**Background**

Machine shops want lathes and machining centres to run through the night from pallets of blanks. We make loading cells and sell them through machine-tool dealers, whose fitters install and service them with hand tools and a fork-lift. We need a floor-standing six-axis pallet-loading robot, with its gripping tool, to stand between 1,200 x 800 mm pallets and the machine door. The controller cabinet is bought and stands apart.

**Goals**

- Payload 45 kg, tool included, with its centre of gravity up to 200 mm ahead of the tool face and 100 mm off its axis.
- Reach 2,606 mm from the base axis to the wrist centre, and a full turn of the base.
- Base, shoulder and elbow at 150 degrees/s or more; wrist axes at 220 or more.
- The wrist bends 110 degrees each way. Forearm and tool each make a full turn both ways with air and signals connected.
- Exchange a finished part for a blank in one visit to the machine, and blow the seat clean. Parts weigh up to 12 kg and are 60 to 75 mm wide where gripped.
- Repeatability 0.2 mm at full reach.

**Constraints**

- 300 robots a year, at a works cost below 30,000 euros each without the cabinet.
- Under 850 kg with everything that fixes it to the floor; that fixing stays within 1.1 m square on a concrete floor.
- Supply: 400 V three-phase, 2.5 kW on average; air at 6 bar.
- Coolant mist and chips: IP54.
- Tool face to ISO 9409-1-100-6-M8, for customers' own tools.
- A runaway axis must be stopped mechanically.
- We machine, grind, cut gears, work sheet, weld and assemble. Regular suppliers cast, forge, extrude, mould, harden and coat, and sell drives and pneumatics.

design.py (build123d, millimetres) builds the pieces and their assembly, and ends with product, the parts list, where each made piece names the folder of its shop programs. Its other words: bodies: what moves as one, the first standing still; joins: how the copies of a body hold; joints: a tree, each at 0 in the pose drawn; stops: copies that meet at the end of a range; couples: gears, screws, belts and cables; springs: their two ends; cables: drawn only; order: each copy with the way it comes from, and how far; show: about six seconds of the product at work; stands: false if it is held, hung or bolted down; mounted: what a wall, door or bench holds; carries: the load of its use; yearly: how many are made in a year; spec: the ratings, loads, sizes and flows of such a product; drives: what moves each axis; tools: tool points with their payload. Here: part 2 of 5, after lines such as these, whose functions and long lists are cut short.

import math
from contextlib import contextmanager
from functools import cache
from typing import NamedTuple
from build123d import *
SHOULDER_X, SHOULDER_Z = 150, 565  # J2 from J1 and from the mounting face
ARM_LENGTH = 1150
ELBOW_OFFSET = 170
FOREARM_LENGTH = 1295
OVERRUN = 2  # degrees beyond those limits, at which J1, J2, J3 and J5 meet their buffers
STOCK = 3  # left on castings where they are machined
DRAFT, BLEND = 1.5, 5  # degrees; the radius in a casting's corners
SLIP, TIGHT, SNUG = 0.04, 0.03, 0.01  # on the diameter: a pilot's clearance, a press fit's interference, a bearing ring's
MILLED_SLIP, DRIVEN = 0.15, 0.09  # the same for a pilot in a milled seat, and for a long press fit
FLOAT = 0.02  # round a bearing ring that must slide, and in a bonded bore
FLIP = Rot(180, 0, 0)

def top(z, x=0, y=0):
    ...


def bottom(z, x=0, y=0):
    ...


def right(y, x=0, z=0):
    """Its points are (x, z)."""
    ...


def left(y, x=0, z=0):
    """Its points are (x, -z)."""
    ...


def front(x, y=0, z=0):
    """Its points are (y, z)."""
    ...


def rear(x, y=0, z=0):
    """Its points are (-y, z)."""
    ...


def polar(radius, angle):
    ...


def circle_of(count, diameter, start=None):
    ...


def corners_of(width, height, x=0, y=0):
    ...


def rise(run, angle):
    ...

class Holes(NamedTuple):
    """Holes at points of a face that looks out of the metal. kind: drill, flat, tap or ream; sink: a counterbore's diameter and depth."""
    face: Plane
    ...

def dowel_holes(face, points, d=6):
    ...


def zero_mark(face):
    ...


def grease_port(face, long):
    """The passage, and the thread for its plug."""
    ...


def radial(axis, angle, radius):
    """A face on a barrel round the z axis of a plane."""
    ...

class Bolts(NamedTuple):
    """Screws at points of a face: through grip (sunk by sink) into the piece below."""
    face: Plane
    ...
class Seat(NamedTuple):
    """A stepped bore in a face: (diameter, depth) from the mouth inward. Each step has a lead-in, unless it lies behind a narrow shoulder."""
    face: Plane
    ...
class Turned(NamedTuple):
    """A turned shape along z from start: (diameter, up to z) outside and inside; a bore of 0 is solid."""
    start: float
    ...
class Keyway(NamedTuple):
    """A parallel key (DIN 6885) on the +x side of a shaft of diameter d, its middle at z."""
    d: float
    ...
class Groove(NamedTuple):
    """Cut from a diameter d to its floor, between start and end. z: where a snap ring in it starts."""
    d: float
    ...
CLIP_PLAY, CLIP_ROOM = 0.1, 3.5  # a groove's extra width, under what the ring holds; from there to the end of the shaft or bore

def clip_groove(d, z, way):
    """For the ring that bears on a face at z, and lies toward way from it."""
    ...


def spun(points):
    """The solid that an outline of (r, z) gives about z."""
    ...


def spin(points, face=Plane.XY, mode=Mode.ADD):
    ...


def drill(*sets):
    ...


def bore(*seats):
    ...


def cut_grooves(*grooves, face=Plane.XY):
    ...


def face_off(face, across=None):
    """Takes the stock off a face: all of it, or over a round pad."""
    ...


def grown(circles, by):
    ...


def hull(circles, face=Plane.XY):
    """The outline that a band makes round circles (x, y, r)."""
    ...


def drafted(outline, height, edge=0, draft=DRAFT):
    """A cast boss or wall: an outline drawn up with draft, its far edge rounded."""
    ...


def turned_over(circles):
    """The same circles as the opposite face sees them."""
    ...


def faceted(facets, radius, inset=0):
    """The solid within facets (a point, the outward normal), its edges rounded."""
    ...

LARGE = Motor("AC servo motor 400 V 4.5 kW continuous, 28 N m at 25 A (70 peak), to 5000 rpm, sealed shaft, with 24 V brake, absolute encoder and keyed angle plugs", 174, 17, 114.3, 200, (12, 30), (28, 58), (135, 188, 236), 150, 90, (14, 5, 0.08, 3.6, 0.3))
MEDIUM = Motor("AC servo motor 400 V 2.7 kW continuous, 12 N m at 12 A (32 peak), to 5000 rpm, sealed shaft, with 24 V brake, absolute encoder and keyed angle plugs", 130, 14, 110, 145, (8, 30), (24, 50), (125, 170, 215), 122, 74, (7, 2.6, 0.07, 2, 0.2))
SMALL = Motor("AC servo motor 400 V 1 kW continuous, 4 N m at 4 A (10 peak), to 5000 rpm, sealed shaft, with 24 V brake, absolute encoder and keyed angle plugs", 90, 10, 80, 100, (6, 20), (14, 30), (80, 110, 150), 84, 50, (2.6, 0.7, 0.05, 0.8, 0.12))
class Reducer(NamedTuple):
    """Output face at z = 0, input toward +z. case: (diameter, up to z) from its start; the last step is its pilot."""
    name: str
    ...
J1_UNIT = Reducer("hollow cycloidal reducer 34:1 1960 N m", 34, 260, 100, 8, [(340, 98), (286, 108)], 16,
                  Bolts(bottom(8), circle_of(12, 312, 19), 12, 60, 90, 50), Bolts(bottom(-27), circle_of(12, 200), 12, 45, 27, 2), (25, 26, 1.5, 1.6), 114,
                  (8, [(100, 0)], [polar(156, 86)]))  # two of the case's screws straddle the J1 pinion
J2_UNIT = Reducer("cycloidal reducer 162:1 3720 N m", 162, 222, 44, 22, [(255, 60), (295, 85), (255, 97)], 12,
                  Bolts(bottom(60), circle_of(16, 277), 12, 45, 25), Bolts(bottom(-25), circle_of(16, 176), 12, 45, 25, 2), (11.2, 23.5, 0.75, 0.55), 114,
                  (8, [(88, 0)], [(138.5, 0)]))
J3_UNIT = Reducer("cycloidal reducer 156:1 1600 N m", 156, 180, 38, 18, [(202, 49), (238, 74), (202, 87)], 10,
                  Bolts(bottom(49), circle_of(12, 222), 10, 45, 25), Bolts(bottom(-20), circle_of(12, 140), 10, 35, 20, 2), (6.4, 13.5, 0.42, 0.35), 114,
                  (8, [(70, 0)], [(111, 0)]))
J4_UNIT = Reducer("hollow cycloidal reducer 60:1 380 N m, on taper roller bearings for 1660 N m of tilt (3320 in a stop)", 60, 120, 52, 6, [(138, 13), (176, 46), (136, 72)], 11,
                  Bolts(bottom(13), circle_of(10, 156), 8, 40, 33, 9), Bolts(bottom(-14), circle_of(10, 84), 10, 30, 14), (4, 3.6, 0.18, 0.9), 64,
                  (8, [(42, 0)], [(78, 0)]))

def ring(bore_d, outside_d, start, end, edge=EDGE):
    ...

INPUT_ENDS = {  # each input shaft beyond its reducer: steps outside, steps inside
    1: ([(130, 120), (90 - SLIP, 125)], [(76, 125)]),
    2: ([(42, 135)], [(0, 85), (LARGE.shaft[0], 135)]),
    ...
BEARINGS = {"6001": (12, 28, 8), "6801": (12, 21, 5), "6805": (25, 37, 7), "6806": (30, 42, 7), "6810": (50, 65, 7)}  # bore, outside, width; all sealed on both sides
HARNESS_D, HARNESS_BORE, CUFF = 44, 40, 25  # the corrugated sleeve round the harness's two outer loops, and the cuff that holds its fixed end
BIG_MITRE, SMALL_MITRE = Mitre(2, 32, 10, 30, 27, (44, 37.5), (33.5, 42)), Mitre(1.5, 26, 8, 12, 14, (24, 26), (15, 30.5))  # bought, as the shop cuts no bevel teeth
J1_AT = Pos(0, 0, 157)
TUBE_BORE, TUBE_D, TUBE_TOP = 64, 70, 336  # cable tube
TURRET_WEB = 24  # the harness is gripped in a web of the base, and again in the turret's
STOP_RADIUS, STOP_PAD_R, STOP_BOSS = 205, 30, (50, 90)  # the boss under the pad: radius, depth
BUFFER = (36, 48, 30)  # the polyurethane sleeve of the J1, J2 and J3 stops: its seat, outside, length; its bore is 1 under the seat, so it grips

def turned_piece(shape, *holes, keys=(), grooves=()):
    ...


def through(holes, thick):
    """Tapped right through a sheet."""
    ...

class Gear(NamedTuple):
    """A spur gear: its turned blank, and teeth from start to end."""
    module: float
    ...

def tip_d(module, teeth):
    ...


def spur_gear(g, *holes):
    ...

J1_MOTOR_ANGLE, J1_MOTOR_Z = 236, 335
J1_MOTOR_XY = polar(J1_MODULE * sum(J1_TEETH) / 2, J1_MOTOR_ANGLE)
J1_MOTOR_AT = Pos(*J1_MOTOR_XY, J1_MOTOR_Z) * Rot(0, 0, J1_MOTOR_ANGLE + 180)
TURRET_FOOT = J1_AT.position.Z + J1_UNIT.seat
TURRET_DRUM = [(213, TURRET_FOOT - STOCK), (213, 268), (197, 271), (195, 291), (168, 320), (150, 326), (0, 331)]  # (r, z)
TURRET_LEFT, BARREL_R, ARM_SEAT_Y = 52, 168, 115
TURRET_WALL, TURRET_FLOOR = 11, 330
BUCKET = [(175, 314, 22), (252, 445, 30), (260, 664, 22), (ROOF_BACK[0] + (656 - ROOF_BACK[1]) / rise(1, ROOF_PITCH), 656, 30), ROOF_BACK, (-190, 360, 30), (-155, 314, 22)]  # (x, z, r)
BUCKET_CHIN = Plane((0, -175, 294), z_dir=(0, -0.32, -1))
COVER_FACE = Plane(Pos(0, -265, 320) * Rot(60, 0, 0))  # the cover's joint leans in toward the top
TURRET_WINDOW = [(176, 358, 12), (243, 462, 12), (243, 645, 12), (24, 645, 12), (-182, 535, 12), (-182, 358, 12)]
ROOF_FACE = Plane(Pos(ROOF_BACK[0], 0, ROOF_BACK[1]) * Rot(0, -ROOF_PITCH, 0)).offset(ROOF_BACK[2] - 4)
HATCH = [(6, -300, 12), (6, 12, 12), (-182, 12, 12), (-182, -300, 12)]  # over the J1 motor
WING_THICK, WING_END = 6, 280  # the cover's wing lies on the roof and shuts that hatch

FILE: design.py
WING = [(WING_END - 6, -200, 4), (WING_END - 6, 46, 4), (-10, 46, 4), (-10, -200, 4)]
J2_AT = right(ARM_SEAT_Y, SHOULDER_X, SHOULDER_Z).location
J2_MOTOR_AT = right(-30, SHOULDER_X, SHOULDER_Z).location * Rot(0, 0, 180)
J1_SEAT = Seat(bottom(TURRET_FOOT), [(J1_UNIT.pilot, 11)])
GEAR_ROOM = (250, 310)  # diameter and ceiling
LIP_SEAL = (TUBE_D, 90, 10)
SEAL_SEAT = Seat(bottom(GEAR_ROOM[1]), [(LIP_SEAL[1], LIP_SEAL[2]), (TUBE_D + 4, 32)])
J1_MOTOR_SEAT = Seat(top(J1_MOTOR_Z, *J1_MOTOR_XY), [(LARGE.pilot, 8)])
PINION_ROOM = (66, 64)  # diameter and depth
J2_SEAT = Seat(left(TURRET_LEFT, SHOULDER_X, SHOULDER_Z), [(J2_UNIT.case[1][0] + 1, TURRET_LEFT - 30), (J2_UNIT.pilot, TURRET_LEFT - 17)])
J2_MOTOR_SEAT = Seat(Plane(J2_MOTOR_AT), [(LARGE.pilot, 20)])
J2_ROOM = (180, TURRET_LEFT + 12)  # diameter and depth of the grease room
HARNESS_Z = 388  # where the harness leaves the turret
HARNESS_PORT = Holes(left(TURRET_LEFT, 0, HARNESS_Z), [(0, 0)], 62, TURRET_WEB + 2, "flat")
COVER_FLANGE = 8
COVER_RIM = [(182, 24, 18), (250, 150, 26), (262, 402, 18), (24, 394, 26), (-190, 262, 26), (-188, 44, 26), (-160, 24, 18)]
COVER_BOLTS = Bolts(COVER_FACE.offset(COVER_FLANGE), [(x, 16) for x in (-160, -75, 10, 95, 180)] + [(233, 90), *[(268, 175 + 75 * k) for k in range(4)], (200, 409), (130, 409), (60, 409), (-205, 240), (-204, 160), (-203, 80)], 6, 16, COVER_FLANGE)
WING_BOLTS = Bolts(ROOF_FACE.offset(WING_THICK), [(265, 12), (210, 38), (120, 38), (30, 38), (-1, -20), (-1, -85)], 6, 16, WING_THICK)
J1_PLUGS = Holes(top(TURRET_FLOOR - 2), [(-55, 95), (55, 95)], 10, 26, "tap")
TURRET_EYES = Holes(left(TURRET_LEFT), [(-150, -430), (-110, -540)], 10, TURRET_WEB + 4, "tap")  # for lifting eyes
BARREL_HOLES = Holes(right(0, SHOULDER_X, SHOULDER_Z), [polar(155, a) for a in (-22.5, 0, 22.5, 67.5, 90, 112.5)], 8, 10, "tap")
BARREL_DOTS = Holes(BARREL_HOLES.face, [polar(155, a) for a in (-11, 11, 79, 101)], 4, 4)  # small blind holes between them
ROOF_PLUG = Holes(top(BUCKET[2][1] + BUCKET[2][2], 180, -36), [(0, 0)], 10, TURRET_WALL + 5, "tap")  # for an eyebolt
BARREL_RIBS = [[(278, z, 4), (292, z, 4)] for z in (478, 532, 596)]  # between those holes, along the front wall: (x, z, r)
FLANGE_TAB = [(130, 283, 8), (176, 283, 8)], 155  # on the flange's front left: (x, z, r), and how far to the left
J1_OUTLET = grease_port(radial(top(281), 206, 197), 200 - GEAR_ROOM[0] / 2)  # in the flange's rim, between two of the case's screws
J2_OUTLET = grease_port(radial(right(9, SHOULDER_X, SHOULDER_Z), 45, BARREL_R), BARREL_R - J2_ROOM[0] / 2 + 4)  # from the motor's side of the reducer; the inlet is in the arm's hub
TURRET_MARK = zero_mark(radial(right(TURRET_LEFT - 9, SHOULDER_X, SHOULDER_Z), 0, BARREL_R - 1))
# A buffered post for each end of J2 and of J3, pressed into a bored boss
POST_DEEP, POST_PROUD, POST_BOSS_R = 44, 44, 32
STOP_POST = Turned(-POST_DEEP, [(BUFFER[0] + TIGHT, 0), (44, POST_PROUD - BUFFER[2]), (BUFFER[0], POST_PROUD)], edge=1)
J2_POSTS = [(195, 185), (200, 277)]  # radius and angle about J2: where the arm's rib meets them
J2_SOCKETS = [Seat(left(TURRET_LEFT, SHOULDER_X + x, SHOULDER_Z + z), [(BUFFER[0], POST_DEEP + 1)]) for x, z in (polar(*at) for at in J2_POSTS)]
BRACKET_THICK, BRACKET_R = 25, 186
BRACKET_BOLTS = Bolts(bottom(TURRET_FOOT - BRACKET_THICK), [polar(BRACKET_R, a) for a in (25, -25)], 12, 30, BRACKET_THICK, 13)
BRACKET_DOWELS = dowel_holes(bottom(TURRET_FOOT), [polar(BRACKET_R, a) for a in (33, -33)], 12)
PAD_CORNER = 26


def motor_pad(m, grow=0):
    side = m.square - 2 * PAD_CORNER
    return [(x, y, PAD_CORNER + grow) for x, y in corners_of(side, side)]


@cache
def turret_skin():
    web = [*BUCKET[:2], (SHOULDER_X, SHOULDER_Z, BARREL_R - 1), *BUCKET[4:]]
    with BuildPart() as skin:
        add(drafted(hull(BUCKET, right(0)), 290))
        extrude(hull([(x, y, 1) for x, y in corners_of(60, 100, WING_END - 31, -45)], ROOF_FACE), amount=-25)  # under the wing's upper edge
        face_off(COVER_FACE)
        face_off(BUCKET_CHIN)
        add(drafted(hull(turned_over(grown(web, 1)), left(0)), TURRET_LEFT, 4))
        skim([(x, y, 1) for x, y in corners_of(WING_END + 58, 400, WING_END / 2 - 30, -100)], ROOF_FACE, 20)  # the wing's seat
        spin([(0, TURRET_DRUM[0][1]), *TURRET_DRUM])
        add([drafted(hull(rib, right(0)), 30) for rib in BARREL_RIBS])
        add(drafted(hull(turned_over(FLANGE_TAB[0]), left(0)), FLANGE_TAB[1], draft=1))
    return skin.part


def cored(seat, stock, *beyond):
    """A seat as it is cast: its stock left on, open through the face's stock, and running on into (r, depth) steps."""
    points = seat.outline(stock)[1:-1]
    last = [(r, -depth) for r, depth in beyond]
    if last:
        points[-1] = (points[-1][0], last[0][1])
    spin([(0, STOCK), (points[0][0], STOCK), *points[1:], *last, (0, (last or points)[-1][1])], seat.face)


@cache
def turret_room():
    (gears, ceiling), (grease, deep), seat = GEAR_ROOM, J2_ROOM, J2_SEAT.steps[-1][1] - STOCK
    high, motor = ceiling - TURRET_FOOT, LARGE.pilot / 2 - STOCK
    with BuildPart() as room:
        add(drafted(hull(grown(BUCKET, 1 - TURRET_WALL), right(TURRET_LEFT - TURRET_WEB)), 310))
        face_off(COVER_FACE.offset(-18))
        face_off(ROOF_FACE.offset(-9))
        face_off(bottom(TURRET_FLOOR))
        extrude(hull(TURRET_WINDOW, right(-40)), amount=260)
        extrude(hull(HATCH, top(520)), amount=190)
        spin([(0, -70), (163, -70), (163, -30), (128, -22), (118, -3), (0, -3)], Plane(J2_MOTOR_AT), Mode.SUBTRACT)
        for socket in J2_SOCKETS:
            spin([(0, -POST_DEEP - 7), (POST_BOSS_R - 2, -POST_DEEP - 7), (POST_BOSS_R + 3, -10), (0, -10)], socket.face, Mode.SUBTRACT)
        for place in (J1_MOTOR_AT, J2_MOTOR_AT):
            extrude(hull(motor_pad(LARGE, -1), Plane(place).offset(STOCK)), amount=-12, mode=Mode.SUBTRACT)
        cored(J1_SEAT, STOCK, (gears / 2, 8), (gears / 2 - 2, high - 6), (gears / 2 - 8, high), (TUBE_D / 2 - 1, high), (TUBE_D / 2 - 1, high + 40))
        cored(J1_MOTOR_SEAT, STOCK, (PINION_ROOM[0] / 2, J1_MOTOR_SEAT.steps[0][1] - STOCK), (PINION_ROOM[0] / 2, PINION_ROOM[1]))
        spin(ring(0, HARNESS_PORT.d, -HARNESS_PORT.depth, 0, 0), HARNESS_PORT.face)
        cored(J2_SEAT, STOCK, (grease / 2, seat), (grease / 2 - 4, deep), (motor, deep), (motor, deep + 30))
    return room.part


def skim(circles, face, high=STOCK + 1):
    """Faces a pad within an outline."""
    extrude(hull(circles, face), amount=high, mode=Mode.SUBTRACT)


def make_turret():
    with BuildPart() as turret:
        add(turret_skin())
        add(turret_room(), mode=Mode.SUBTRACT)
        face_off(J1_SEAT.face)
        for place in (J1_MOTOR_AT, J2_MOTOR_AT):
            skim(motor_pad(LARGE), Plane(place))
        bore(J1_SEAT, SEAL_SEAT, J1_MOTOR_SEAT, J2_SEAT, J2_MOTOR_SEAT, *J2_SOCKETS)
        drill(*TURRET_HOLES.values(), *J1_OUTLET, *J2_OUTLET)
    return turret.part


TURRET_HOLES = {"J1 case": J1_UNIT.case_bolts.tapped.moved(J1_AT), "stop bracket": BRACKET_BOLTS.tapped, "J1 motor": LARGE.bolts.tapped.moved(J1_MOTOR_AT), "grease": J1_PLUGS,
                "J2 case": J2_UNIT.case_bolts.tapped.moved(J2_AT), "eyes": TURRET_EYES, "J2 motor": LARGE.bolts.tapped.moved(J2_MOTOR_AT),
                "barrel": BARREL_HOLES, "dots": BARREL_DOTS, "roof": ROOF_PLUG, "cover": COVER_BOLTS.tapped, "wing": WING_BOLTS.tapped, "zero mark": TURRET_MARK,
                "J1 dowel": J1_UNIT.case_dowels.mate.moved(J1_AT), "J2 dowel": J2_UNIT.case_dowels.mate.moved(J2_AT), "bracket dowels": BRACKET_DOWELS}

COVER_WALL, COVER_RIGHT = 5, -290
COVER_FACETS = [((0, COVER_RIGHT, 0), (0, -1, 0)), ((0, -70, 667), (0, -0.09, 1)), ((22, -90, 659), (-0.53, -0.09, 1)), ((-194, -130, 0), (-1, -0.05, 0)), ((30, COVER_RIGHT, 0), (-0.34, -1, 0)),
                ((257, -70, 0), (1, -0.13, 0)), ((188, -255, 350), (1, -0.35, -0.5)), ((0, COVER_RIGHT, 377), (0, -1, -1))]


def cover_shell(inset):
    """In the cover's own frame, its joint at z = 0."""
    local = [(COVER_FACE.to_local_coords(Vector(point)), COVER_FACE.to_local_coords(COVER_FACE.origin + Vector(normal))) for point, normal in COVER_FACETS]
    with BuildPart() as shell:
        add(faceted([*local, ((0, 0, -30), (0, 0, -1))], 8 - inset, inset))
        face_off(bottom(0 if inset else 2))
    return shell.part


@cache
def cover_wing():
    with BuildPart() as wing:
        extrude(COVER_FACE.location.inverse() * hull(WING, ROOF_FACE), amount=WING_THICK)
        face_off(top(COVER_FLANGE))
    return wing.part


COVER_HOLES = [bolts.clear.within(COVER_FACE.location) for bolts in (COVER_BOLTS, WING_BOLTS)]


@cache
def turret_cover_skin():
    with BuildPart() as skin:
        add(cover_shell(0))
        add(drafted(hull(COVER_RIM), COVER_FLANGE))
        fillet(skin.edges(Select.NEW), 2)
        add(cover_wing())
    return skin.part


def make_turret_cover():
    with BuildPart() as cover:
        add(turret_cover_skin())
        add(cover_shell(COVER_WALL), mode=Mode.SUBTRACT)
        drill(*COVER_HOLES)
    return cover.part


def flat_piece(outline, thick, *holes):
    with BuildPart() as piece:
        extrude(outline, amount=thick)
        drill(*holes)
    return piece.part


def make_stop_post():
    return turned_piece(STOP_POST)


# The J1 stop: the pin meets a dog squarely and slides it to the end of its slot, so that the axis has its full turn. The dog and its bracket hang under the turret's flange, z downward
STOP_AT = bottom(TURRET_FOOT).location
DOG_HEAD, DOG_D, DOG_LONG, DOG_PLAY = (44, 12), 30, 56, 0.5
DOG_TRAVEL = round((BUFFER[1] + DOG_D) / 2 + rise(STOP_RADIUS, OVERRUN))  # each way
STOP_DOG = Turned(DOG_PLAY, [(DOG_HEAD[0], DOG_HEAD[1] + DOG_PLAY), (DOG_D, DOG_LONG)], edge=1)
BRACKET = [(*BRACKET_DOWELS.points[1], 15), (STOP_RADIUS + 10, -58, 22), (STOP_RADIUS + 10, 58, 22), (*BRACKET_DOWELS.points[0], 15)]
BRACKET_HOLES = [BRACKET_BOLTS.clear.within(STOP_AT), BRACKET_DOWELS.mate.within(STOP_AT)]
DOG_SLOT = [(STOP_RADIUS, s * (DOG_TRAVEL - DOG_PLAY), DOG_D / 2 + DOG_PLAY) for s in (-1, 1)]
DOG_POCKET = [(STOP_RADIUS, s * DOG_TRAVEL, DOG_HEAD[0] / 2 + DOG_PLAY) for s in (-1, 1)]


def bracket_outline():
    """Hollowed to clear the reducer's case."""
    return (hull(BRACKET) - Face(Wire.make_circle(J1_UNIT.case[0][0] / 2 + 3))).face()


def make_stop_bracket():
    with BuildPart() as bracket:
        extrude(bracket_outline(), amount=BRACKET_THICK)
        extrude(hull(DOG_SLOT), amount=BRACKET_THICK, mode=Mode.SUBTRACT)
        extrude(hull(DOG_POCKET), amount=DOG_HEAD[1] + DOG_PLAY, mode=Mode.SUBTRACT)
        drill(*BRACKET_HOLES)
    return bracket.part


def make_stop_dog():
    return turned_piece(STOP_DOG)


# ---------------------------------------------------------------- Lower arm: x along it, y forward, z to the robot's left
ARM_AT = left(0).location * Rot(0, 0, -90)
ARM_PARTING, ARM_CORNER = 136, 14
ARM_WALL = 8
ARM_ROWS = [  # x, back, front, inner side, outer side
    (0, -122, 122, 100, 216), (110, -114, 118, 100, 217), (220, -78, 96, 101, 218), (330, -57, 88, 103, 218), (440, -48, 86, 106, 218), (550, -42, 88, 109, 218),
    (660, -35, 92, 112, 219), (770, -28, 98, 115, 222), (880, -22, 103, 117, 229), (990, -22, 103, 118, 239), (1100, -34, 90, 118, 245)]
STOP_LUG = [(130, -20, 90, 60), (215, 30, 104, 64), (262, 62, 106, 92)]  # the rib that meets the J2 stops: x, back, front, inner side
HUB_RIB, HUB_BOSS = (42, 166, 4), (-48, 7, 178)  # on the shoulder hub: a rib's angle, radius and half width; a boss's angle, radius and top
HUB_COVER_THICK, HARNESS_HOLE = 3, 56  # on the far side
SWIVEL_THREAD, SWIVEL_FOOT, SWIVEL_HIGH = 50, 8, 34  # on each hub cover a fitting lets the sleeve turn and the leads pass loose


class Hub(NamedTuple):
    """An end of the lower arm: outside (r, z), the skirt's inner radius, the carrier's face, the outer pocket's radius."""
    x: float
    outside: list
    skirt: float
    seat_z: float
    pocket: float
    unit: Reducer
    mark_angle: float

    @property
    def top(self):
        return self.outside[-1][1]

    @property
    def floor(self):
        return self.seat_z + self.unit.output_bolts.grip

    @property
    def seat(self):
        return Seat(bottom(self.seat_z - 6, self.x), [(self.unit.output_d, 6)])

    @property
    def bolts(self):
        return self.unit.output_bolts._replace(face=top(self.floor, self.x))

    @property
    def cover_bolts(self):
        return Bolts(top(self.top + HUB_COVER_THICK, self.x), circle_of(6, 2 * self.pocket + 17), 6, 12, HUB_COVER_THICK)

    @property
    def cover(self):
        return Face(Wire.make_circle(self.outside[-1][0] - 1))

    @property
    def cover_holes(self):
        return self.cover_bolts.clear.within(Pos(self.x, 0, self.top)), Holes(top(HUB_COVER_THICK), [(0, 0)], SWIVEL_THREAD + 0.5, HUB_COVER_THICK)

    @property
    def plugs(self):
        """The grease inlet and its vent."""
        return Holes(top(self.floor, self.x), [(0, 36), (0, -36)], 10, self.unit.output_bolts.grip + 1, "tap")

    @property
    def dowel(self):
        return self.unit.carrier_dowels.mate.moved(right(self.seat_z, 0, self.x).location).within(ARM_AT)

    @property
    def mark(self):
        radius, z = self.outside[0]
        return zero_mark(radial(top(z + 6, self.x), self.mark_angle, radius))


J2_HUB = Hub(0, [(165, 55), (167, ARM_PARTING), (160, 165), (132, 200), (129, 228)], 151, ARM_SEAT_Y, 112, J2_UNIT, 90)
J3_HUB = Hub(ARM_LENGTH, [(129, 113), (130, ARM_PARTING), (129, 182), (112, 215), (110, 255)], 122, 159, 92, J3_UNIT, -90)
ARM_EARTH = Bolts(top(J2_HUB.floor + 1.6), [(-60, 0)], 6, 10, 1.6)  # for the harness's earth core
HATCH_CENTRE, ARM_HATCH_Z = (560, 23), 225  # a window for the core's middle print, and for drawing in the harness
ARM_HATCH = [(x, y, 12) for x, y in corners_of(170, 56, *HATCH_CENTRE)]
ARM_WINDOW = [(x, y, 18) for x, y in corners_of(110, 8, *HATCH_CENTRE)]
HATCH_BOLTS = Bolts(top(ARM_HATCH_Z + HUB_COVER_THICK), corners_of(172, 58, *HATCH_CENTRE), 6, 12, HUB_COVER_THICK)
BUNDLE_D, BUNDLE_Z = 35, 188  # two clamps under the hatch hold the harness, half way between J2 and J3
BUNDLE_BOLTS = Bolts(HATCH_BOLTS.face, [(HATCH_CENTRE[0] + x, HATCH_CENTRE[1]) for x in (-40, 40)], 6, 12, HUB_COVER_THICK)
BUNDLE_THREAD = BUNDLE_BOLTS.tapped._replace(face=top(0), points=[(0, 0)])


def arm_section(x, back, ahead, inner, outer, wall=0):
    r, lean = ARM_CORNER, rise(1, 2 * DRAFT)
    side = [(r + lean * abs(z - ARM_PARTING), z) for z in (inner + r, ARM_PARTING, outer - r)]
    circles = [(ahead - inset, z, r - wall) for inset, z in side] + [(back + inset, z, r - wall) for inset, z in side[::-1]]
    return hull(circles, front(x))


@cache
def arm_skin():
    with BuildPart() as skin:
        loft([arm_section(*row) for row in ARM_ROWS])
        for hub in (J2_HUB, J3_HUB):
            spin([(0, hub.outside[0][1]), *hub.outside, (hub.outside[-1][0] - 0.1, hub.top + STOCK), (0, hub.top + STOCK)], top(0, hub.x))
        fillet(skin.edges(Select.NEW), BLEND)
        loft([hull([(ahead - 11, inner + 8, 8), (ahead - 8, ARM_PARTING, 8), (back + 4, ARM_PARTING, 8), (back + 10, inner + 8, 8)], front(x)) for x, back, ahead, inner in STOP_LUG], ruled=True)
        fillet(skin.edges(Select.NEW), BLEND)
        (angle, out, half), low = HUB_RIB, J2_HUB.outside[0][1]
        add(drafted(hull([(*polar(r, -angle), half) for r in (out - 8, out)], bottom(ARM_PARTING)), ARM_PARTING - low - 1, draft=1))
        spin([(0, -20), (HUB_BOSS[1] + 2, -20), (HUB_BOSS[1], -2), (HUB_BOSS[1] - 2, -0.2), (0, 0)], radial(top(ARM_PARTING), HUB_BOSS[0], HUB_BOSS[2]))
        add(drafted(hull(ARM_HATCH, top(ARM_HATCH_Z - 10)), 10 + STOCK))
        fillet(skin.edges(Select.NEW), BLEND)
    return skin.part


@cache
def arm_room():
    with BuildPart() as room:
        loft([arm_section(*row, ARM_WALL) for row in ARM_ROWS])
        for hub in (J2_HUB, J3_HUB):
            spin([(0, 90), (hub.skirt + 9, 90), (hub.skirt + 9, hub.floor), (0, hub.floor)], top(0, hub.x), Mode.SUBTRACT)
            spin([(0, hub.floor), (hub.pocket - 4, hub.floor), (hub.pocket, hub.floor + 4), (hub.pocket, hub.top + STOCK), (0, hub.top + STOCK)], top(0, hub.x))
        extrude(hull(ARM_WINDOW, top(ARM_HATCH_Z + STOCK)), amount=-30)
    return room.part


def skirt_room(hub):
    start, seat, r = hub.outside[0][1], hub.seat_z, hub.unit.output_d / 2 - STOCK
    return Pos(hub.x, 0, 0) * spun(((0, start), (hub.skirt + 1, start), (hub.skirt - 1, seat - 10), (hub.skirt - 5, seat - 6), (r, seat - 6), (r - 1, seat - STOCK), (54, seat - STOCK), (52, seat + 3), (0, seat + 3)))


def make_lower_arm():
    with BuildPart() as arm:
        add(arm_skin())
        add([arm_room(), skirt_room(J2_HUB), skirt_room(J3_HUB)], mode=Mode.SUBTRACT)
        skim(grown(ARM_HATCH, 6), top(ARM_HATCH_Z))
        for hub in (J2_HUB, J3_HUB):
            face_off(top(hub.top, hub.x), 2 * hub.outside[-1][0] + 4)
            bore(hub.seat)
            drill(hub.bolts.clear, hub.cover_bolts.tapped, hub.plugs, hub.dowel, hub.mark)
        drill(HATCH_BOLTS.tapped, ARM_EARTH.tapped)
    return arm.part


def make_shoulder_hub_cover():
    return flat_piece(J2_HUB.cover, HUB_COVER_THICK, *J2_HUB.cover_holes)


def make_elbow_hub_cover():
    return flat_piece(J3_HUB.cover, HUB_COVER_THICK, *J3_HUB.cover_holes)


def make_arm_hatch():
    return flat_piece(hull(ARM_HATCH), HUB_COVER_THICK, *[bolts.clear.within(Pos(0, 0, ARM_HATCH_Z)) for bolts in (HATCH_BOLTS, BUNDLE_BOLTS)])


def make_harness_clamp():
    """It hangs from its foot at z = 0."""
    drop = ARM_HATCH_Z - BUNDLE_Z
    with BuildPart() as clamp:
        spin(Turned(BUNDLE_D / 2 + 1 - drop, [(12, 0)]).outline)
        spin(ring(BUNDLE_D, BUNDLE_D + 5, -8, 8), front(0, 0, -drop))
        drill(BUNDLE_THREAD)
    return clamp.part


def make_sleeve_swivel():
    with BuildPart() as swivel:
        spin(Turned(-12, [(SWIVEL_THREAD, 0), (62, SWIVEL_FOOT), (56, SWIVEL_HIGH)], [(HARNESS_BORE, SWIVEL_FOOT), (HARNESS_D + 0.6, SWIVEL_HIGH)], 0).outline)
        fillet(swivel.edges().group_by(Axis.Z)[0].sort_by(SortBy.RADIUS)[0], 4)
    return swivel.part


# ---------------------------------------------------------------- Elbow
TUB_RIM, TUB_FLOOR, TUB_WALL, TUB_BACK, TUB_COVER_THICK = -205, 38, 7, 8, 6
TUB = [(0, 0, 102), (203, -58, 14), (196, 18, 14)]  # round the J3 motor, at its rim: (x, z, r)

TUB_BOLTS = Bolts(right(TUB_RIM - TUB_COVER_THICK), [*[polar(93, a) for a in (75, 120, 165, 215, 265)], (88, -81), (205, -60), (198, 20), (152, 40), (94, 63)], 6, 16, TUB_COVER_THICK)
J3_BARREL = [(104, -25), (128, 0), (126, 110)]  # (r, y)
J3_AT, J3_MOTOR_AT = right(J3_HUB.seat_z).location, right(35).location
J3_SEAT = Seat(left(J3_BARREL[-1][1]), [(J3_UNIT.case[1][0] + 1, 25), (J3_UNIT.pilot, 39)])
J3_MOTOR_SEAT = Seat(Plane(J3_MOTOR_AT), [(MEDIUM.pilot, 19)])
J3_ROOM = (124, 58)  # diameter and depth of the grease room
TUB_PORT = Holes(left(TUB_FLOOR + TUB_BACK), [(172, 36)], 26, 10, "flat")
J3_OUTLET = grease_port(radial(right(61), 240, 127), 127 - J3_ROOM[0] / 2 + 6)  # from the motor's side of the reducer
J3_POSTS = [(168, 57), (184, 30)]  # radius and angle about J3: where the arm's flanks meet them, with the harness between the two
J3_SOCKETS = [Seat(left(J3_BARREL[-1][1], *polar(*at)), [(BUFFER[0], POST_DEEP + 1)]) for at in J3_POSTS]
CROSSING = 152  # x and z of the harness where it passes the lower arm
WRIST_MODULE, WRIST_TEETH, WRIST_GEAR_WIDE = 2, (22, 44), 12
WRIST_MOTORS = {axis: polar(WRIST_MODULE * sum(WRIST_TEETH) / 2, angle) for axis, angle in ((4, 90), (5, 210), (6, 330))}  # (y, z) from the forearm's axis
WHEEL_X = {4: -63, 5: -80, 6: -97}  # the back of each wheel's teeth
CASE_BACK, CASE_FLOOR, CASE_LOBE, CASE_RIM = -100, -47, 30, 16
NECK_FRONT, NECK_HALF, NECK_WALL = 292, 86, 8
NECK = [(-24, 70, 18), (185, 32, 20), (215, 110, 25), (215, 230, 25), (-24, 237, 18)]  # (x, z, r)
J4_AT = rear(NECK_FRONT + J4_UNIT.seat, 0, ELBOW_OFFSET).location
J4_SEAT = Seat(front(NECK_FRONT, 0, ELBOW_OFFSET), [(J4_UNIT.pilot, 28)])
INPUT_SEAT = Seat(rear(CASE_FLOOR, 0, ELBOW_OFFSET), [(BEARINGS["6810"][1] - SNUG, CLIP_ROOM + BEARINGS["6810"][2]), (60, 20)])
INPUT_GROOVE = clip_groove(65, -CLIP_ROOM, 1)
PINION_SEATS = {axis: Seat(rear(CASE_FLOOR, WRIST_MOTORS[axis][0], ELBOW_OFFSET + WRIST_MOTORS[axis][1]), [(BEARINGS["6805"][1] - SNUG, BEARINGS["6805"][2]), (33, 8.5)]) for axis in (4, 5)}
# A wall with a shaft seal shuts the J4 reducer's grease room off from the neck; an inlet on one side, an outlet on the other
J4_ROOM, J4_SEAL, J4_PORT_Y = (124, 42), (INPUT_ENDS[4][0][0][0], 80, 8), 90
J4_SEAL_SEAT = Seat(J4_SEAT.face.offset(-J4_ROOM[1]), [J4_SEAL[1:], (72, 19)])
J4_SEAL_CORE = J4_SEAL_SEAT.steps[1][0] - 2 * STOCK
J4_PORTS = [Holes(side(y, NECK_FRONT - J4_ROOM[1] + 7, ELBOW_OFFSET), [(0, 0)], 10, J4_PORT_Y - J4_ROOM[0] / 2 + 4, "tap") for side, y in ((left, J4_PORT_Y), (right, -J4_PORT_Y))]
MOTOR_PLATE_THICK = 14
MOTOR_PLATE_AT = rear(CASE_BACK, 0, ELBOW_OFFSET).location
RIM_RADIUS = WRIST_MODULE * sum(WRIST_TEETH) / 4 + CASE_LOBE + CASE_RIM / 2  # to the middle of the rim's straight sides
PLATE_BOLTS = Bolts(top(MOTOR_PLATE_THICK), [tuple(Vector(RIM_RADIUS, s * 12).rotate(Axis.Z, a))[:2] for a in (30, 150, 270) for s in (1, -1)], 6, 20, MOTOR_PLATE_THICK, 7)
PLATE_DOWELS = Holes(top(0), [polar(RIM_RADIUS, a) for a in (30, 150)], 6, 10, "ream")
POST_LONG, POST_X, POST_Y, ROOF_PAD_Z, SIDE_PAD_Y, SIDE_PAD_Z = 78, (20, 180), 45, 259, -104, 225
TRAY_THICK = 3
TRAY_BOLTS = Bolts(top(ROOF_PAD_Z + POST_LONG + TRAY_THICK), [(x, s * POST_Y) for x in POST_X for s in (1, -1)], 8, 95, POST_LONG + TRAY_THICK)
BOX_THICK, HOOD_THICK = 3, 2
HOOD_BOLTS = Bolts(right(SIDE_PAD_Y - BOX_THICK - POST_LONG - HOOD_THICK), [(x, SIDE_PAD_Z) for x in (10, 170)], 8, 95, BOX_THICK + POST_LONG + HOOD_THICK)
BOX_BOLTS = Bolts(right(SIDE_PAD_Y - 2 * BOX_THICK), [(x, SIDE_PAD_Z) for x in (36, 144)], 6, 20, 2 * BOX_THICK)  # through the regulators' bracket and the box
SIDE_PAD = [(10, SIDE_PAD_Z, 15), (170, SIDE_PAD_Z, 15)]
NECK_RIB, NECK_BOSS, NECK_PROUD = [(45, 150, 6), (185, 150, 6)], [(182, 90, 15), (208, 90, 15)], 8  # on the neck's right side: (x, z, r), and how far they stand out
NECK_HOLES = Holes(right(-NECK_HALF - NECK_PROUD), [at[:2] for at in NECK_BOSS], 6, 9, "tap")  # for a user's bracket
HOLDER_AT = J3_SEAT.face.offset(POST_LONG).location  # a plate on two posts grips the harness on the elbow's side of J3
HOLDER_BOLTS = Bolts(top(HUB_COVER_THICK), [(208, -180), (180, -208)], 8, 95, POST_LONG + HUB_COVER_THICK)
HOLDER_EYE = Holes(top(HUB_COVER_THICK), [(CROSSING, -CROSSING)], HARNESS_HOLE, HUB_COVER_THICK)
HOLDER = [(*HOLDER_EYE.points[0], 36), *[(*at, 12) for at in HOLDER_BOLTS.points[::-1]]]
HOLDER_PAD = [(*at, 13) for at in HOLDER_BOLTS.points]
GREASE_PORTS = [Holes(Plane(front(-72, 0, ELBOW_OFFSET).location * Rot(0, 0, a) * Rot(0, 90, 0) * Pos(0, 0, RIM_RADIUS + CASE_RIM / 2)), [(0, 0)], 10, CASE_RIM + 3, "tap") for a in (30, 150)]


def gear_case(x, radius):
    (_, high), (low_y, low), _ = WRIST_MOTORS.values()
    return hull([(0, high, radius), (low_y, low, radius), (0, low - 2, radius), (-low_y, low, radius)], front(x, 0, ELBOW_OFFSET))


def roof_pad(x, low):
    """A rib across the elbow's top, (x, z, r)."""
    return [(x - 10, low, 4), (x + 10, low, 4), (x + 10, ROOF_PAD_Z - 4, 4), (x - 10, ROOF_PAD_Z - 4, 4)]


def both_ways(circles, half, edge=0, draft=DRAFT):
    return [drafted(hull(circles, right(0)), half, edge, draft), drafted(hull(turned_over(circles), left(0)), half, edge, draft)]


@cache
def tub_skin():
    tub = grown(TUB, rise(-TUB_RIM, 1))
    with BuildPart() as skin:
        add([drafted(hull(tub, right(0)), STOCK - TUB_RIM, draft=1), drafted(hull(turned_over(tub), left(0)), TUB_FLOOR + TUB_BACK, 6, 1)])
        spin([(0, J3_BARREL[0][1]), *J3_BARREL, (J3_BARREL[-1][0] - 0.1, J3_BARREL[-1][1] + STOCK), (0, J3_BARREL[-1][1] + STOCK)], left(0))
    return skin.part


@cache
def stop_ears():
    """They tie the J3 stops' sockets to the barrel."""
    low = J3_BARREL[-1][1] - POST_DEEP - 8
    return [drafted(hull([(*polar(104, -angle), POST_BOSS_R), (*polar(radius, -angle), POST_BOSS_R - 2)], left(low)), POST_DEEP + 8 + STOCK) for radius, angle in J3_POSTS]


@cache
def elbow_skin():
    with BuildPart() as skin:
        add(both_ways(NECK, NECK_HALF, 9))
        spin([(0, 200), (72, 200), (72, 246), (88, 264), (88, NECK_FRONT + STOCK), (0, NECK_FRONT + STOCK)], front(0, 0, ELBOW_OFFSET))
        fillet(skin.edges(Select.NEW), 2 * BLEND)
        add(tub_skin())
        loft([gear_case(x, r) for x, r in ((CASE_BACK - STOCK, CASE_LOBE + CASE_RIM), (CASE_FLOOR + 2, CASE_LOBE + CASE_RIM), (CASE_FLOOR + 30, 14))], ruled=True)
        add([rib for x in POST_X for rib in both_ways(roof_pad(x, 250), POST_Y + 16, draft=0)])
        add(drafted(hull(SIDE_PAD, right(6 - NECK_HALF)), 6 - NECK_HALF - SIDE_PAD_Y + STOCK))
        fillet(skin.edges(Select.NEW), BLEND)
        add([drafted(hull(pad, right(4 - NECK_HALF)), 4 + NECK_PROUD, 2, 2 * DRAFT) for pad in (NECK_RIB, NECK_BOSS)])
        fillet(skin.edges(Select.NEW), 3)
        add(drafted(hull(HOLDER_PAD, left(NECK_HALF - 4)), J3_BARREL[-1][1] + STOCK - NECK_HALF + 4))
        fillet(skin.edges(Select.NEW), BLEND)
        add(stop_ears())
        for port in J4_PORTS:
            spin([(0, -24), (12, -24), (11, 0), (0, 0)], port.face)
    return skin.part


@cache
def elbow_room():
    tub, (grease, deep), motor = grown(TUB, rise(TUB_FLOOR - TUB_RIM, 1) - TUB_WALL), J3_ROOM, MEDIUM.pilot / 2 - STOCK
    with BuildPart() as room:
        add(both_ways(grown(NECK, -NECK_WALL), NECK_HALF - NECK_WALL, 4))
        face_off(rear(CASE_FLOOR + 18))
        add([tub_skin(), *stop_ears()], mode=Mode.SUBTRACT)
        add([rib for x in POST_X for rib in both_ways(roof_pad(x, 240), NECK_HALF)], mode=Mode.SUBTRACT)
        add(drafted(hull(tub, right(TUB_FLOOR)), TUB_FLOOR - TUB_RIM + STOCK, draft=1))
        for place in TUB_BOLTS.tapped.places:
            spin([(0, STOCK), (9, STOCK), (9, -22), (2, -42), (0, -42)], Plane(place), Mode.SUBTRACT)
        extrude(hull(motor_pad(MEDIUM, -1), Plane(J3_MOTOR_AT).offset(STOCK)), amount=-8, mode=Mode.SUBTRACT)
        cored(J3_SEAT, STOCK, (grease / 2, J3_SEAT.steps[-1][1] - STOCK), (grease / 2 - 3, deep), (motor, deep), (motor, deep + 30))
        cored(J4_SEAT, STOCK, (J4_ROOM[0] / 2, 25), (J4_ROOM[0] / 2, J4_ROOM[1]), (J4_SEAL_CORE / 2, J4_ROOM[1]), (J4_SEAL_CORE / 2, 80))
        extrude(gear_case(CASE_BACK - STOCK, CASE_LOBE), amount=CASE_FLOOR - CASE_BACK + STOCK)
        spin([(0, 1), (27, 1), (27, -25), (0, -25)], INPUT_SEAT.face)
    return room.part


CASE_FACE = [(-y, z, CASE_LOBE + 31.5) for y, z in list(WRIST_MOTORS.values())[::-1]]
ELBOW_HOLES = {"J3 case": J3_UNIT.case_bolts.tapped.moved(J3_AT), "J3 leads": TUB_PORT, "J3 motor": MEDIUM.bolts.tapped.moved(J3_MOTOR_AT), "cover": TUB_BOLTS.tapped,
               "hood": HOOD_BOLTS.tapped, "box": BOX_BOLTS.tapped, "boss": NECK_HOLES, "J4 case": J4_UNIT.case_bolts.tapped.moved(J4_AT), "plate": PLATE_BOLTS.tapped.moved(MOTOR_PLATE_AT),
               "dowels": PLATE_DOWELS.moved(MOTOR_PLATE_AT), "tray": TRAY_BOLTS.tapped, "holder": HOLDER_BOLTS.tapped.moved(HOLDER_AT),
               "J3 dowel": J3_UNIT.case_dowels.mate.moved(J3_AT), "J4 dowel": J4_UNIT.case_dowels.mate.moved(J4_AT), "zero mark": zero_mark(radial(right(J3_BARREL[-1][1] - 6), 180, J3_BARREL[-1][0]))}


def make_elbow_housing():
    with BuildPart() as elbow:
        add(elbow_skin())
        add(elbow_room(), mode=Mode.SUBTRACT)
        for face in (right(TUB_RIM), J3_SEAT.face, J4_SEAT.face):
            face_off(face)
        skim(CASE_FACE, Plane(MOTOR_PLATE_AT))
        skim(motor_pad(MEDIUM), Plane(J3_MOTOR_AT))
        skim(grown(SIDE_PAD, 4), right(SIDE_PAD_Y))
        bore(J3_SEAT, J3_MOTOR_SEAT, J4_SEAT, J4_SEAL_SEAT, INPUT_SEAT, *PINION_SEATS.values(), *J3_SOCKETS)
        cut_grooves(INPUT_GROOVE, face=INPUT_SEAT.face)
        drill(*ELBOW_HOLES.values(), *GREASE_PORTS, *J4_PORTS, *J3_OUTLET)
    return elbow.part


def make_harness_holder():
    return flat_piece(hull(HOLDER), HUB_COVER_THICK, only(HOLDER_BOLTS.clear, HUB_COVER_THICK), HOLDER_EYE)


def make_elbow_cover():
    return flat_piece(hull(TUB), TUB_COVER_THICK, TUB_BOLTS.clear.within(right(TUB_RIM).location))


# The motor plate and the red cover: x to the robot's right, y up from the forearm's axis, z backward.
RED_WALL, RED_LONG, RED_HALF, RED_TOP, RED_CHIN, RED_BELLY, RED_EAR = 4, 160, 110, 118, -89, -144, 6
RED_AT = MOTOR_PLATE_AT * Pos(0, 0, MOTOR_PLATE_THICK)
RED_CROWN = rise(1, DRAFT)  # draft from a parting down its middle
RED_FACETS = [((0, 0, -40), (0, 0, -1)), *[((s * x, y, z), (s * u, v, w)) for s in (1, -1) for (x, y, z), (u, v, w) in (
    ((0, 0, RED_LONG + 2), (RED_CROWN, 0, 1)), ((0, RED_TOP + 1, 0), (RED_CROWN, 1, 0)), ((0, RED_BELLY, 0), (RED_CROWN, -1, 0)), ((0, RED_CHIN, 0), (RED_CROWN, -1, -0.75)), ((0, RED_TOP, RED_LONG - 18), (RED_CROWN, 1, 1)),
    ((RED_HALF, 0, 0), (1, 0, 0)), ((55, RED_TOP, 0), (1, 0.58, 0)), ((RED_HALF, -88, 0), (1, -0.5, 0)), ((RED_HALF, 0, 114), (1, 0, 0.4)))]]
RED_BOLTS = Bolts(top(RED_EAR), [(s * x, y) for x, y in ((77, 97), (102, 54)) for s in (1, -1)], 5, 16, RED_EAR)
RED_FLANGE = [(102, -78, 8), (102, 54, 8), (77, 97, 8), (50, 110, 8), (-50, 110, 8), (-77, 97, 8), (-102, 54, 8), (-102, -78, 8)]
LEAD_HOLES = Holes(Plane(Pos(0, 0, MOTOR_PLATE_THICK) * Rot(0, 0, 150)), [(90.5, across) for across in (24, 0, -24)], 19, MOTOR_PLATE_THICK + 0.5)  # one for each motor
WRIST_MOTOR_AT = {axis: Pos(-y, z, MOTOR_PLATE_THICK) * Rot(0, 0, 180 if axis == 4 else 90) for axis, (y, z) in WRIST_MOTORS.items()}
MOTOR_PLATE_SEATS = [Seat(top(MOTOR_PLATE_THICK, -y, z), [(SMALL.pilot, MOTOR_PLATE_THICK + 0.5)]) for y, z in WRIST_MOTORS.values()]
CORE_SEAT = Seat(bottom(0), [(BEARINGS["6801"][1] + FLOAT, 5.5), (16, 7)])
MOTOR_PLATE_HOLES = [PLATE_BOLTS.clear, LEAD_HOLES, through(RED_BOLTS.tapped.moved(Pos(0, 0, MOTOR_PLATE_THICK)), MOTOR_PLATE_THICK),
                     *[through(SMALL.bolts.tapped.moved(at), MOTOR_PLATE_THICK) for at in WRIST_MOTOR_AT.values()]]
MOTOR_PLATE_DOWELS = Holes(bottom(0), [(x, -y) for x, y in PLATE_DOWELS.points], 6, 8, "ream")


def make_motor_plate():
    with BuildPart() as plate:
        extrude(hull(RED_FLANGE), amount=MOTOR_PLATE_THICK)
        bore(*MOTOR_PLATE_SEATS, CORE_SEAT)
        drill(*MOTOR_PLATE_HOLES, MOTOR_PLATE_DOWELS)
    return plate.part


@cache
def motor_cover_shell(inset):
    with BuildPart() as shell:
        add(faceted(RED_FACETS, 7 - inset, inset))
        face_off(bottom(0))
        if not inset:
            extrude(hull(RED_FLANGE), amount=RED_EAR)
    return shell.part


def make_motor_cover():
    with BuildPart() as cover:
        add(motor_cover_shell(0))
        add(motor_cover_shell(RED_WALL), mode=Mode.SUBTRACT)
        drill(RED_BOLTS.clear)
    return cover.part


# ---------------------------------------------------------------- The three shafts to the wrist and their gears
MITRE_APEX = -128  # from the wrist centre
APEX_X = FOREARM_LENGTH + MITRE_APEX
PINION_TIP = tip_d(WRIST_MODULE, WRIST_TEETH[0])
PINION_BACK = CASE_BACK - 6
PINION_WEB = (11, 0.5)  # its bore, and how far ahead of the motor's shaft it stands


def wheel(module, teeth, shaft_d, *hub):
    """hub: (diameter, how far beyond the teeth); its last step touches only a bearing's inner ring.
    It slides on cold, so it squeezes no bearing seat under it; key, circlip and retaining compound hold it."""
    outside = [(tip_d(module, teeth), WRIST_GEAR_WIDE), *[(d, WRIST_GEAR_WIDE + long) for d, long in hub]]
    return Gear(module, teeth, Turned(0, outside, [(shaft_d + FLOAT, outside[-1][1])]), 0, WRIST_GEAR_WIDE)


def pinion(axis):
    """z runs back from the teeth to the motor. Teeth that lie beyond the motor's shaft have a bearing of their own in the case's floor;
    such a pinion is shut in between that bearing's shoulder and the end of the motor's shaft, which meets a web in its bore."""
    ahead, (journal, _, wide) = WHEEL_X[axis] + WRIST_GEAR_WIDE, BEARINGS["6805"]
    long, start, shaft_end = ahead - PINION_BACK, ahead - CASE_FLOOR - wide, ahead - CASE_BACK + MOTOR_PLATE_THICK - SMALL.shaft[1]
    outside, inside = [(PINION_TIP, WRIST_GEAR_WIDE), (28, long)], [(SMALL.shaft[0] + SNUG, long)]
    if axis in PINION_SEATS:
        blank = Turned(start, [(journal + SNUG, start + wide), (28, 0), *outside], [(19, start + 30), (PINION_WEB[0], shaft_end - PINION_WEB[1]), *inside])
        return Gear(WRIST_MODULE, WRIST_TEETH[0], blank, 0, WRIST_GEAR_WIDE, motor=True)
    return Gear(WRIST_MODULE, WRIST_TEETH[0], Turned(0, outside, inside), 0, WRIST_GEAR_WIDE, motor=True, set_screw=(4, 6))


# Both inner shafts are ground h6 shafting in one length. The bearing behind each mitre gear holds its shaft both ways: the inner ring lies between the gear's hub and a circlip,
# the outer between a shoulder and a circlip, each picked for under 0.03 of play. The rear bearings float, as the aluminium forearm grows 0.3 more when warm
DRIVE_TUBE_D, DRIVE_TUBE_BORE, CORE_D = 30, 20, 12
WHEELS = {axis: wheel(WRIST_MODULE, WRIST_TEETH[1], *sizes) for axis, sizes in ((4, (50 + SNUG, (59, 6.5), (53.5, 7.5))), (5, (DRIVE_TUBE_D, (40, 4), (33.5, 5))), (6, (CORE_D, (22, 2), (15, 3))))}
PINIONS = {axis: pinion(axis) for axis in WHEELS}
J4_BEARING_X = CASE_FLOOR + CLIP_ROOM
J4_NOSE, J4_NOSE_SEAL = INPUT_ENDS[4][1][1][0], (40, 223.5, 3.4)  # an O-ring ahead of the key keeps the reducer's grease in: its bore, and its groove's start and width
J4_SHAFT = Turned(WHEEL_X[4] - CLIP_ROOM, [(50 + SNUG, J4_BEARING_X + BEARINGS["6810"][2]), (55, 197.5), (50 - SLIP, 220), (J4_NOSE - SLIP, 230)],
                  [(BEARINGS["6806"][1] + FLOAT, WHEEL_X[4] + BEARINGS["6806"][2] + 1), (35, 230)], 0.4)
J4_KEYS = [Keyway(50, WHEEL_X[4] + 7), Keyway(50, 211)]
J4_GROOVES = [clip_groove(50, WHEEL_X[4], -1), Groove(J4_NOSE, J4_NOSE_SEAL[0], J4_NOSE_SEAL[1], sum(J4_NOSE_SEAL[1:]))]
BIG_MITRE_KEY, SMALL_MITRE_KEY = Keyway(BIG_MITRE.bore, 35), Keyway(CORE_D, 21)
TUBE_BEARING_X, CORE_BEARING_X = ((APEX_X - g.hub[1] - BEARINGS[number][2], APEX_X - g.hub[1]) for g, number in ((BIG_MITRE, "6806"), (SMALL_MITRE, "6801")))  # back and front
DRIVE_TUBE = Turned(WHEEL_X[5] - CLIP_ROOM, [(DRIVE_TUBE_D, APEX_X - BIG_MITRE.start)], [(DRIVE_TUBE_BORE, CORE_BEARING_X[0]), (BEARINGS["6801"][1] - SNUG, APEX_X - BIG_MITRE.start)], 0)
DRIVE_TUBE_KEYS = [Keyway(DRIVE_TUBE_D, WHEEL_X[5] + 7), Keyway(DRIVE_TUBE_D, APEX_X - BIG_MITRE_KEY.z)]
DRIVE_TUBE_GROOVES = [clip_groove(DRIVE_TUBE_D, WHEEL_X[5], -1), clip_groove(DRIVE_TUBE_D, TUBE_BEARING_X[0], -1), clip_groove(21, CORE_BEARING_X[1], 1),
                      clip_groove(DRIVE_TUBE_D, WHEEL_X[4] + BEARINGS["6806"][2], 1)]
CORE_SHAFT = Turned(CASE_BACK - 5, [(CORE_D, APEX_X - SMALL_MITRE.start)], edge=0)
CORE_GROOVES = [clip_groove(CORE_D, WHEEL_X[6] + WRIST_GEAR_WIDE, 1), clip_groove(CORE_D, CORE_BEARING_X[0], -1)]
SHAFT_LEAD_IN = (0.4, 1.5)  # ground on both ends of each: deep, long
CORE_KEYS = [Keyway(CORE_D, WHEEL_X[6] + 5), Keyway(CORE_D, APEX_X - SMALL_MITRE_KEY.z)]
GUIDE_BUSH, GUIDE_BUSH_X = (CORE_D + 0.1, DRIVE_TUBE_BORE - 0.1, 15), (330, 730)


def make_wheel(axis):
    return spur_gear(WHEELS[axis])


def make_pinion(axis):
    return spur_gear(PINIONS[axis])


def make_j4_shaft():
    return turned_piece(J4_SHAFT, keys=J4_KEYS, grooves=J4_GROOVES)


def lead_ins(shape):
    """The cone at each end of a long shaft, as (r, z)."""
    r, (deep, long) = shape.outside[0][0] / 2, SHAFT_LEAD_IN
    return [(r - deep, shape.start), (r, shape.start + long)], [(r, shape.end - long), (r - deep, shape.end)]


def long_shaft(shape, **features):
    with BuildPart() as shaft:
        add(turned_piece(shape, **features))
        for (r0, z0), (r1, z1) in lead_ins(shape):
            spin([(r0, z0), (r1, z1), (r1 + 1, z1), (r0 + 1, z0)], mode=Mode.SUBTRACT)
    return shaft.part


def make_drive_tube():
    return long_shaft(DRIVE_TUBE, keys=DRIVE_TUBE_KEYS, grooves=DRIVE_TUBE_GROOVES)


def make_core_shaft():
    return long_shaft(CORE_SHAFT, keys=CORE_KEYS, grooves=CORE_GROOVES)


# ---------------------------------------------------------------- Forearm: z along it from the elbow's axis, x to the robot's left, y up
ALONG = front(0).location
ROOT_X, JOINT_X, WRIST_X = 335, 630, FOREARM_LENGTH - 158
ROOT_R, ROOT_BORE, ROOT_HOLE, TUBE_FLANGE, WRIST_R = 66, 102, 58, 12, 64
ROOT_SEAL = (DRIVE_TUBE_D, 62, 7)  # on the drive tube: it keeps the J4 reducer's grease out of the forearm
ROOT_SEAT = Seat(bottom(ROOT_X), [(J4_UNIT.output_d, 3), (ROOT_SEAL[1], 3 + ROOT_SEAL[2]), (ROOT_HOLE, 21)])
ROOT_DOWEL = J4_UNIT.carrier_dowels.mate.moved(J4_AT).within(Pos(0, 0, ELBOW_OFFSET) * ALONG)._replace(depth=J4_UNIT.output_bolts.grip + 0.5)
ROOT_COLLAR = (69, 372)  # beside the J4 reducer: radius, and where it ends
ROOT_MARK = zero_mark(radial(top(ROOT_X + 5), 90, ROOT_COLLAR[0]))
ROOT_BOLTS = J4_UNIT.output_bolts._replace(face=top(ROOT_X + 3 + J4_UNIT.output_bolts.grip))
JOINT_SEAT = Seat(top(JOINT_X), [(ROOT_BORE, 8)])
# Both flanges have four groups of three screws, in line: a long straight bit drives the rear ones through the front flange's holes, before the wrist goes on
JOINT_CIRCLE, GROUP_ANGLES, GROUP_PITCH = 116, (45, 135, 225, 315), 12
FLANGE_SCREWS = [polar(JOINT_CIRCLE / 2, angle + k * GROUP_PITCH) for angle in GROUP_ANGLES for k in (-1, 0, 1)]
JOINT_BOLTS = Bolts(top(JOINT_X + TUBE_FLANGE), FLANGE_SCREWS, 6, 25, TUBE_FLANGE)
WRIST_BOLTS = Bolts(bottom(WRIST_X - TUBE_FLANGE), FLANGE_SCREWS, 6, 25, TUBE_FLANGE)
TUBE_FLATS = (43, 70, 25)  # behind each front group, room for a driver 27 across: from the axis, length, run-out
TUBE_OUTSIDE = [(65, JOINT_X), (65, JOINT_X + TUBE_FLANGE + 2), (51.5, JOINT_X + TUBE_FLANGE + 3), (50.5, WRIST_X - 110), (49, WRIST_X - TUBE_FLANGE - 3), (WRIST_R, WRIST_X - TUBE_FLANGE - 2), (WRIST_R, WRIST_X)]
TUBE_INSIDE, JOINT_SPIGOT, WRIST_SPIGOT = 43, 6, (92, 6)
TUBE_MOUTH, TUBE_WALL_X = WRIST_X + WRIST_SPIGOT[1], (TUBE_BEARING_X[0] - 8, TUBE_BEARING_X[1] + CLIP_ROOM)  # the wall that holds the drive tube's bearing
PINION_SEAT = Seat(top(TUBE_MOUTH), [(76, TUBE_MOUTH - TUBE_WALL_X[1]), (BEARINGS["6806"][1] - SNUG, TUBE_MOUTH - TUBE_BEARING_X[0]), (37, 35)])
TUBE_GROOVE = clip_groove(42, TUBE_BEARING_X[1], 1)
STEADY_SEAT = Seat(bottom(JOINT_X - JOINT_SPIGOT), [(92, 12)])  # a bearing half way keeps the drive tube from whirling
STEADY_RING = Turned(0, [(STEADY_SEAT.steps[0][0] + DRIVEN, STEADY_SEAT.steps[0][1]), (60, 26)], [(BEARINGS["6806"][1] - SNUG, CLIP_ROOM + BEARINGS["6806"][2]), (38, 26)])
STEADY_GROOVE = clip_groove(42, CLIP_ROOM, -1)
JOINT_DOWEL = Holes(top(JOINT_X), [(0, JOINT_CIRCLE / 2)], 6, 10, "ream")
WRIST_DOWEL = Holes(bottom(WRIST_X), [(0, -JOINT_CIRCLE / 2)], 6, 10, "ream")
TUBE_DOWELS = [Holes(Plane(dowel.places[0] * FLIP), [(0, 0)], 6, 7, "ream") for dowel in (JOINT_DOWEL, WRIST_DOWEL)]
CLAMP_SIZE, CLAMP_BORE, CLAMP_EYE, CLAMP_SPAN = (62, 24, 52), 35, 28, 49  # conduit clamps: the block, its eye and its screws
CLAMP_BOLTS = Bolts(top(CLAMP_SIZE[2]), [(CLAMP_SPAN / 2, 0), (-CLAMP_SPAN / 2, 0)], 5, 60, CLAMP_SIZE[2])
GUIDE_HIGH, GUIDE_BORE, GUIDE_MOUTH = 2 * CLAMP_EYE, 38, 6  # the guides that it slides in have a wider eye, rounded to a trumpet at both ends
GUIDE_BOLTS = Bolts(top(GUIDE_HIGH), CLAMP_BOLTS.points, 5, 65, GUIDE_HIGH)
GUIDE_AT = Plane((0, 82, 910), x_dir=(1, 0, 0), z_dir=(0, 1, 0)).location  # behind the sweep of the fingers with the wrist bent fully back
GUIDE_PAD = [(19, 36), (19, 56), (33, 68), (33, GUIDE_AT.position.Y)], 28  # half its outline, waisted to let that bit pass, and its length
ROOT_LUG = Holes(Plane((0, 76, 590), x_dir=(1, 0, 0), z_dir=(0, 1, 0)), [(0, 0)], 8, 12, "tap")
HEAD_ROOM, ROOT_RECESS, SCREW_NECK = 4, 102, 104  # the grooves that seat the screws' heads: width and diameters


@cache
def root_skin():
    with BuildPart() as skin:
        spin([(0, ROOT_X - STOCK), (ROOT_COLLAR[0], ROOT_X - STOCK), ROOT_COLLAR, (ROOT_R, ROOT_COLLAR[1] + 2), (ROOT_R, JOINT_X - 60), (ROOT_R - 1, JOINT_X + STOCK), (0, JOINT_X + STOCK)])
        spin([(0, -16), (12, -16), (11, -2), (9, 0), (0, 0)], ROOT_LUG.face)
    return skin.part


def root_room():
    floor, wall, mouth = ROOT_BOLTS.face.origin.Z + 2, ROOT_R - 8, ROOT_BORE / 2 - STOCK
    return spun(((0, ROOT_X - STOCK), (ROOT_HOLE / 2 - STOCK, ROOT_X - STOCK), (ROOT_HOLE / 2 - STOCK, floor), (52, floor), (52, floor + 4), (wall, floor + 20), (wall, JOINT_X - 50), (ROOT_BORE / 2 + 1, JOINT_X - 24),
                 (ROOT_BORE / 2 + 1, JOINT_X - 7), (mouth, JOINT_X - 6), (mouth, JOINT_X + STOCK), (0, JOINT_X + STOCK)))


def make_forearm_root():
    seat = ROOT_BOLTS.face.origin.Z
    with BuildPart() as root:
        add(root_skin())
        add(root_room(), mode=Mode.SUBTRACT)
        face_off(ROOT_SEAT.face)
        face_off(JOINT_SEAT.face)
        bore(ROOT_SEAT, JOINT_SEAT)
        spin(ring(0, ROOT_RECESS, seat, seat + HEAD_ROOM, 0), mode=Mode.SUBTRACT)
        drill(ROOT_BOLTS.clear, JOINT_BOLTS.tapped, JOINT_DOWEL, ROOT_LUG, ROOT_DOWEL, ROOT_MARK)
    return root.part


@cache
def tube_skin():
    (rear_r, _), *middle, (front_r, _) = TUBE_OUTSIDE
    start, end = JOINT_X - JOINT_SPIGOT - STOCK, WRIST_X + WRIST_SPIGOT[1] + STOCK
    with BuildPart() as skin:
        spin([(0, start), (ROOT_BORE / 2 + STOCK, start), (ROOT_BORE / 2 + STOCK + 1, JOINT_X - STOCK - 0.5), (rear_r, JOINT_X - STOCK), *middle, (front_r, WRIST_X + STOCK), (WRIST_SPIGOT[0] / 2 + STOCK, end), (0, end)])
        (half, long), (flat, along, run_out), flange = GUIDE_PAD, TUBE_FLATS, middle[-1][1]
        with BuildSketch(top(GUIDE_AT.position.Z - long / 2)) as pad:
            Polygon(*half, *[(-x, y) for x, y in half[::-1]], align=None)
            fillet(pad.vertices(), 3)
        extrude(amount=long)
        fillet(skin.edges(Select.NEW), BLEND)
        with BuildSketch(*[Plane.XZ.rotated((0, 0, angle)) for angle in GROUP_ANGLES]):
            Polygon((flat, flange - along), (flat + 10, flange - along - run_out), (front_r, flange - along - run_out), (front_r, flange), (flat, flange - 1.5), align=None)
        extrude(amount=30, both=True, mode=Mode.SUBTRACT)
    return skin.part


def tube_room():
    start, end, (back, ahead), (flat, along, run_out) = JOINT_X - JOINT_SPIGOT - STOCK, TUBE_MOUTH + STOCK, TUBE_WALL_X, TUBE_FLATS
    waist = WRIST_X - TUBE_FLANGE - along
    return spun(((0, start), (TUBE_INSIDE, start), (TUBE_INSIDE, waist - run_out), (flat - 6, waist - 5), (flat - 6, back - 6), (32, back), (15.5, back), (15.5, ahead + STOCK), (35, ahead + STOCK), (35, end), (0, end)))
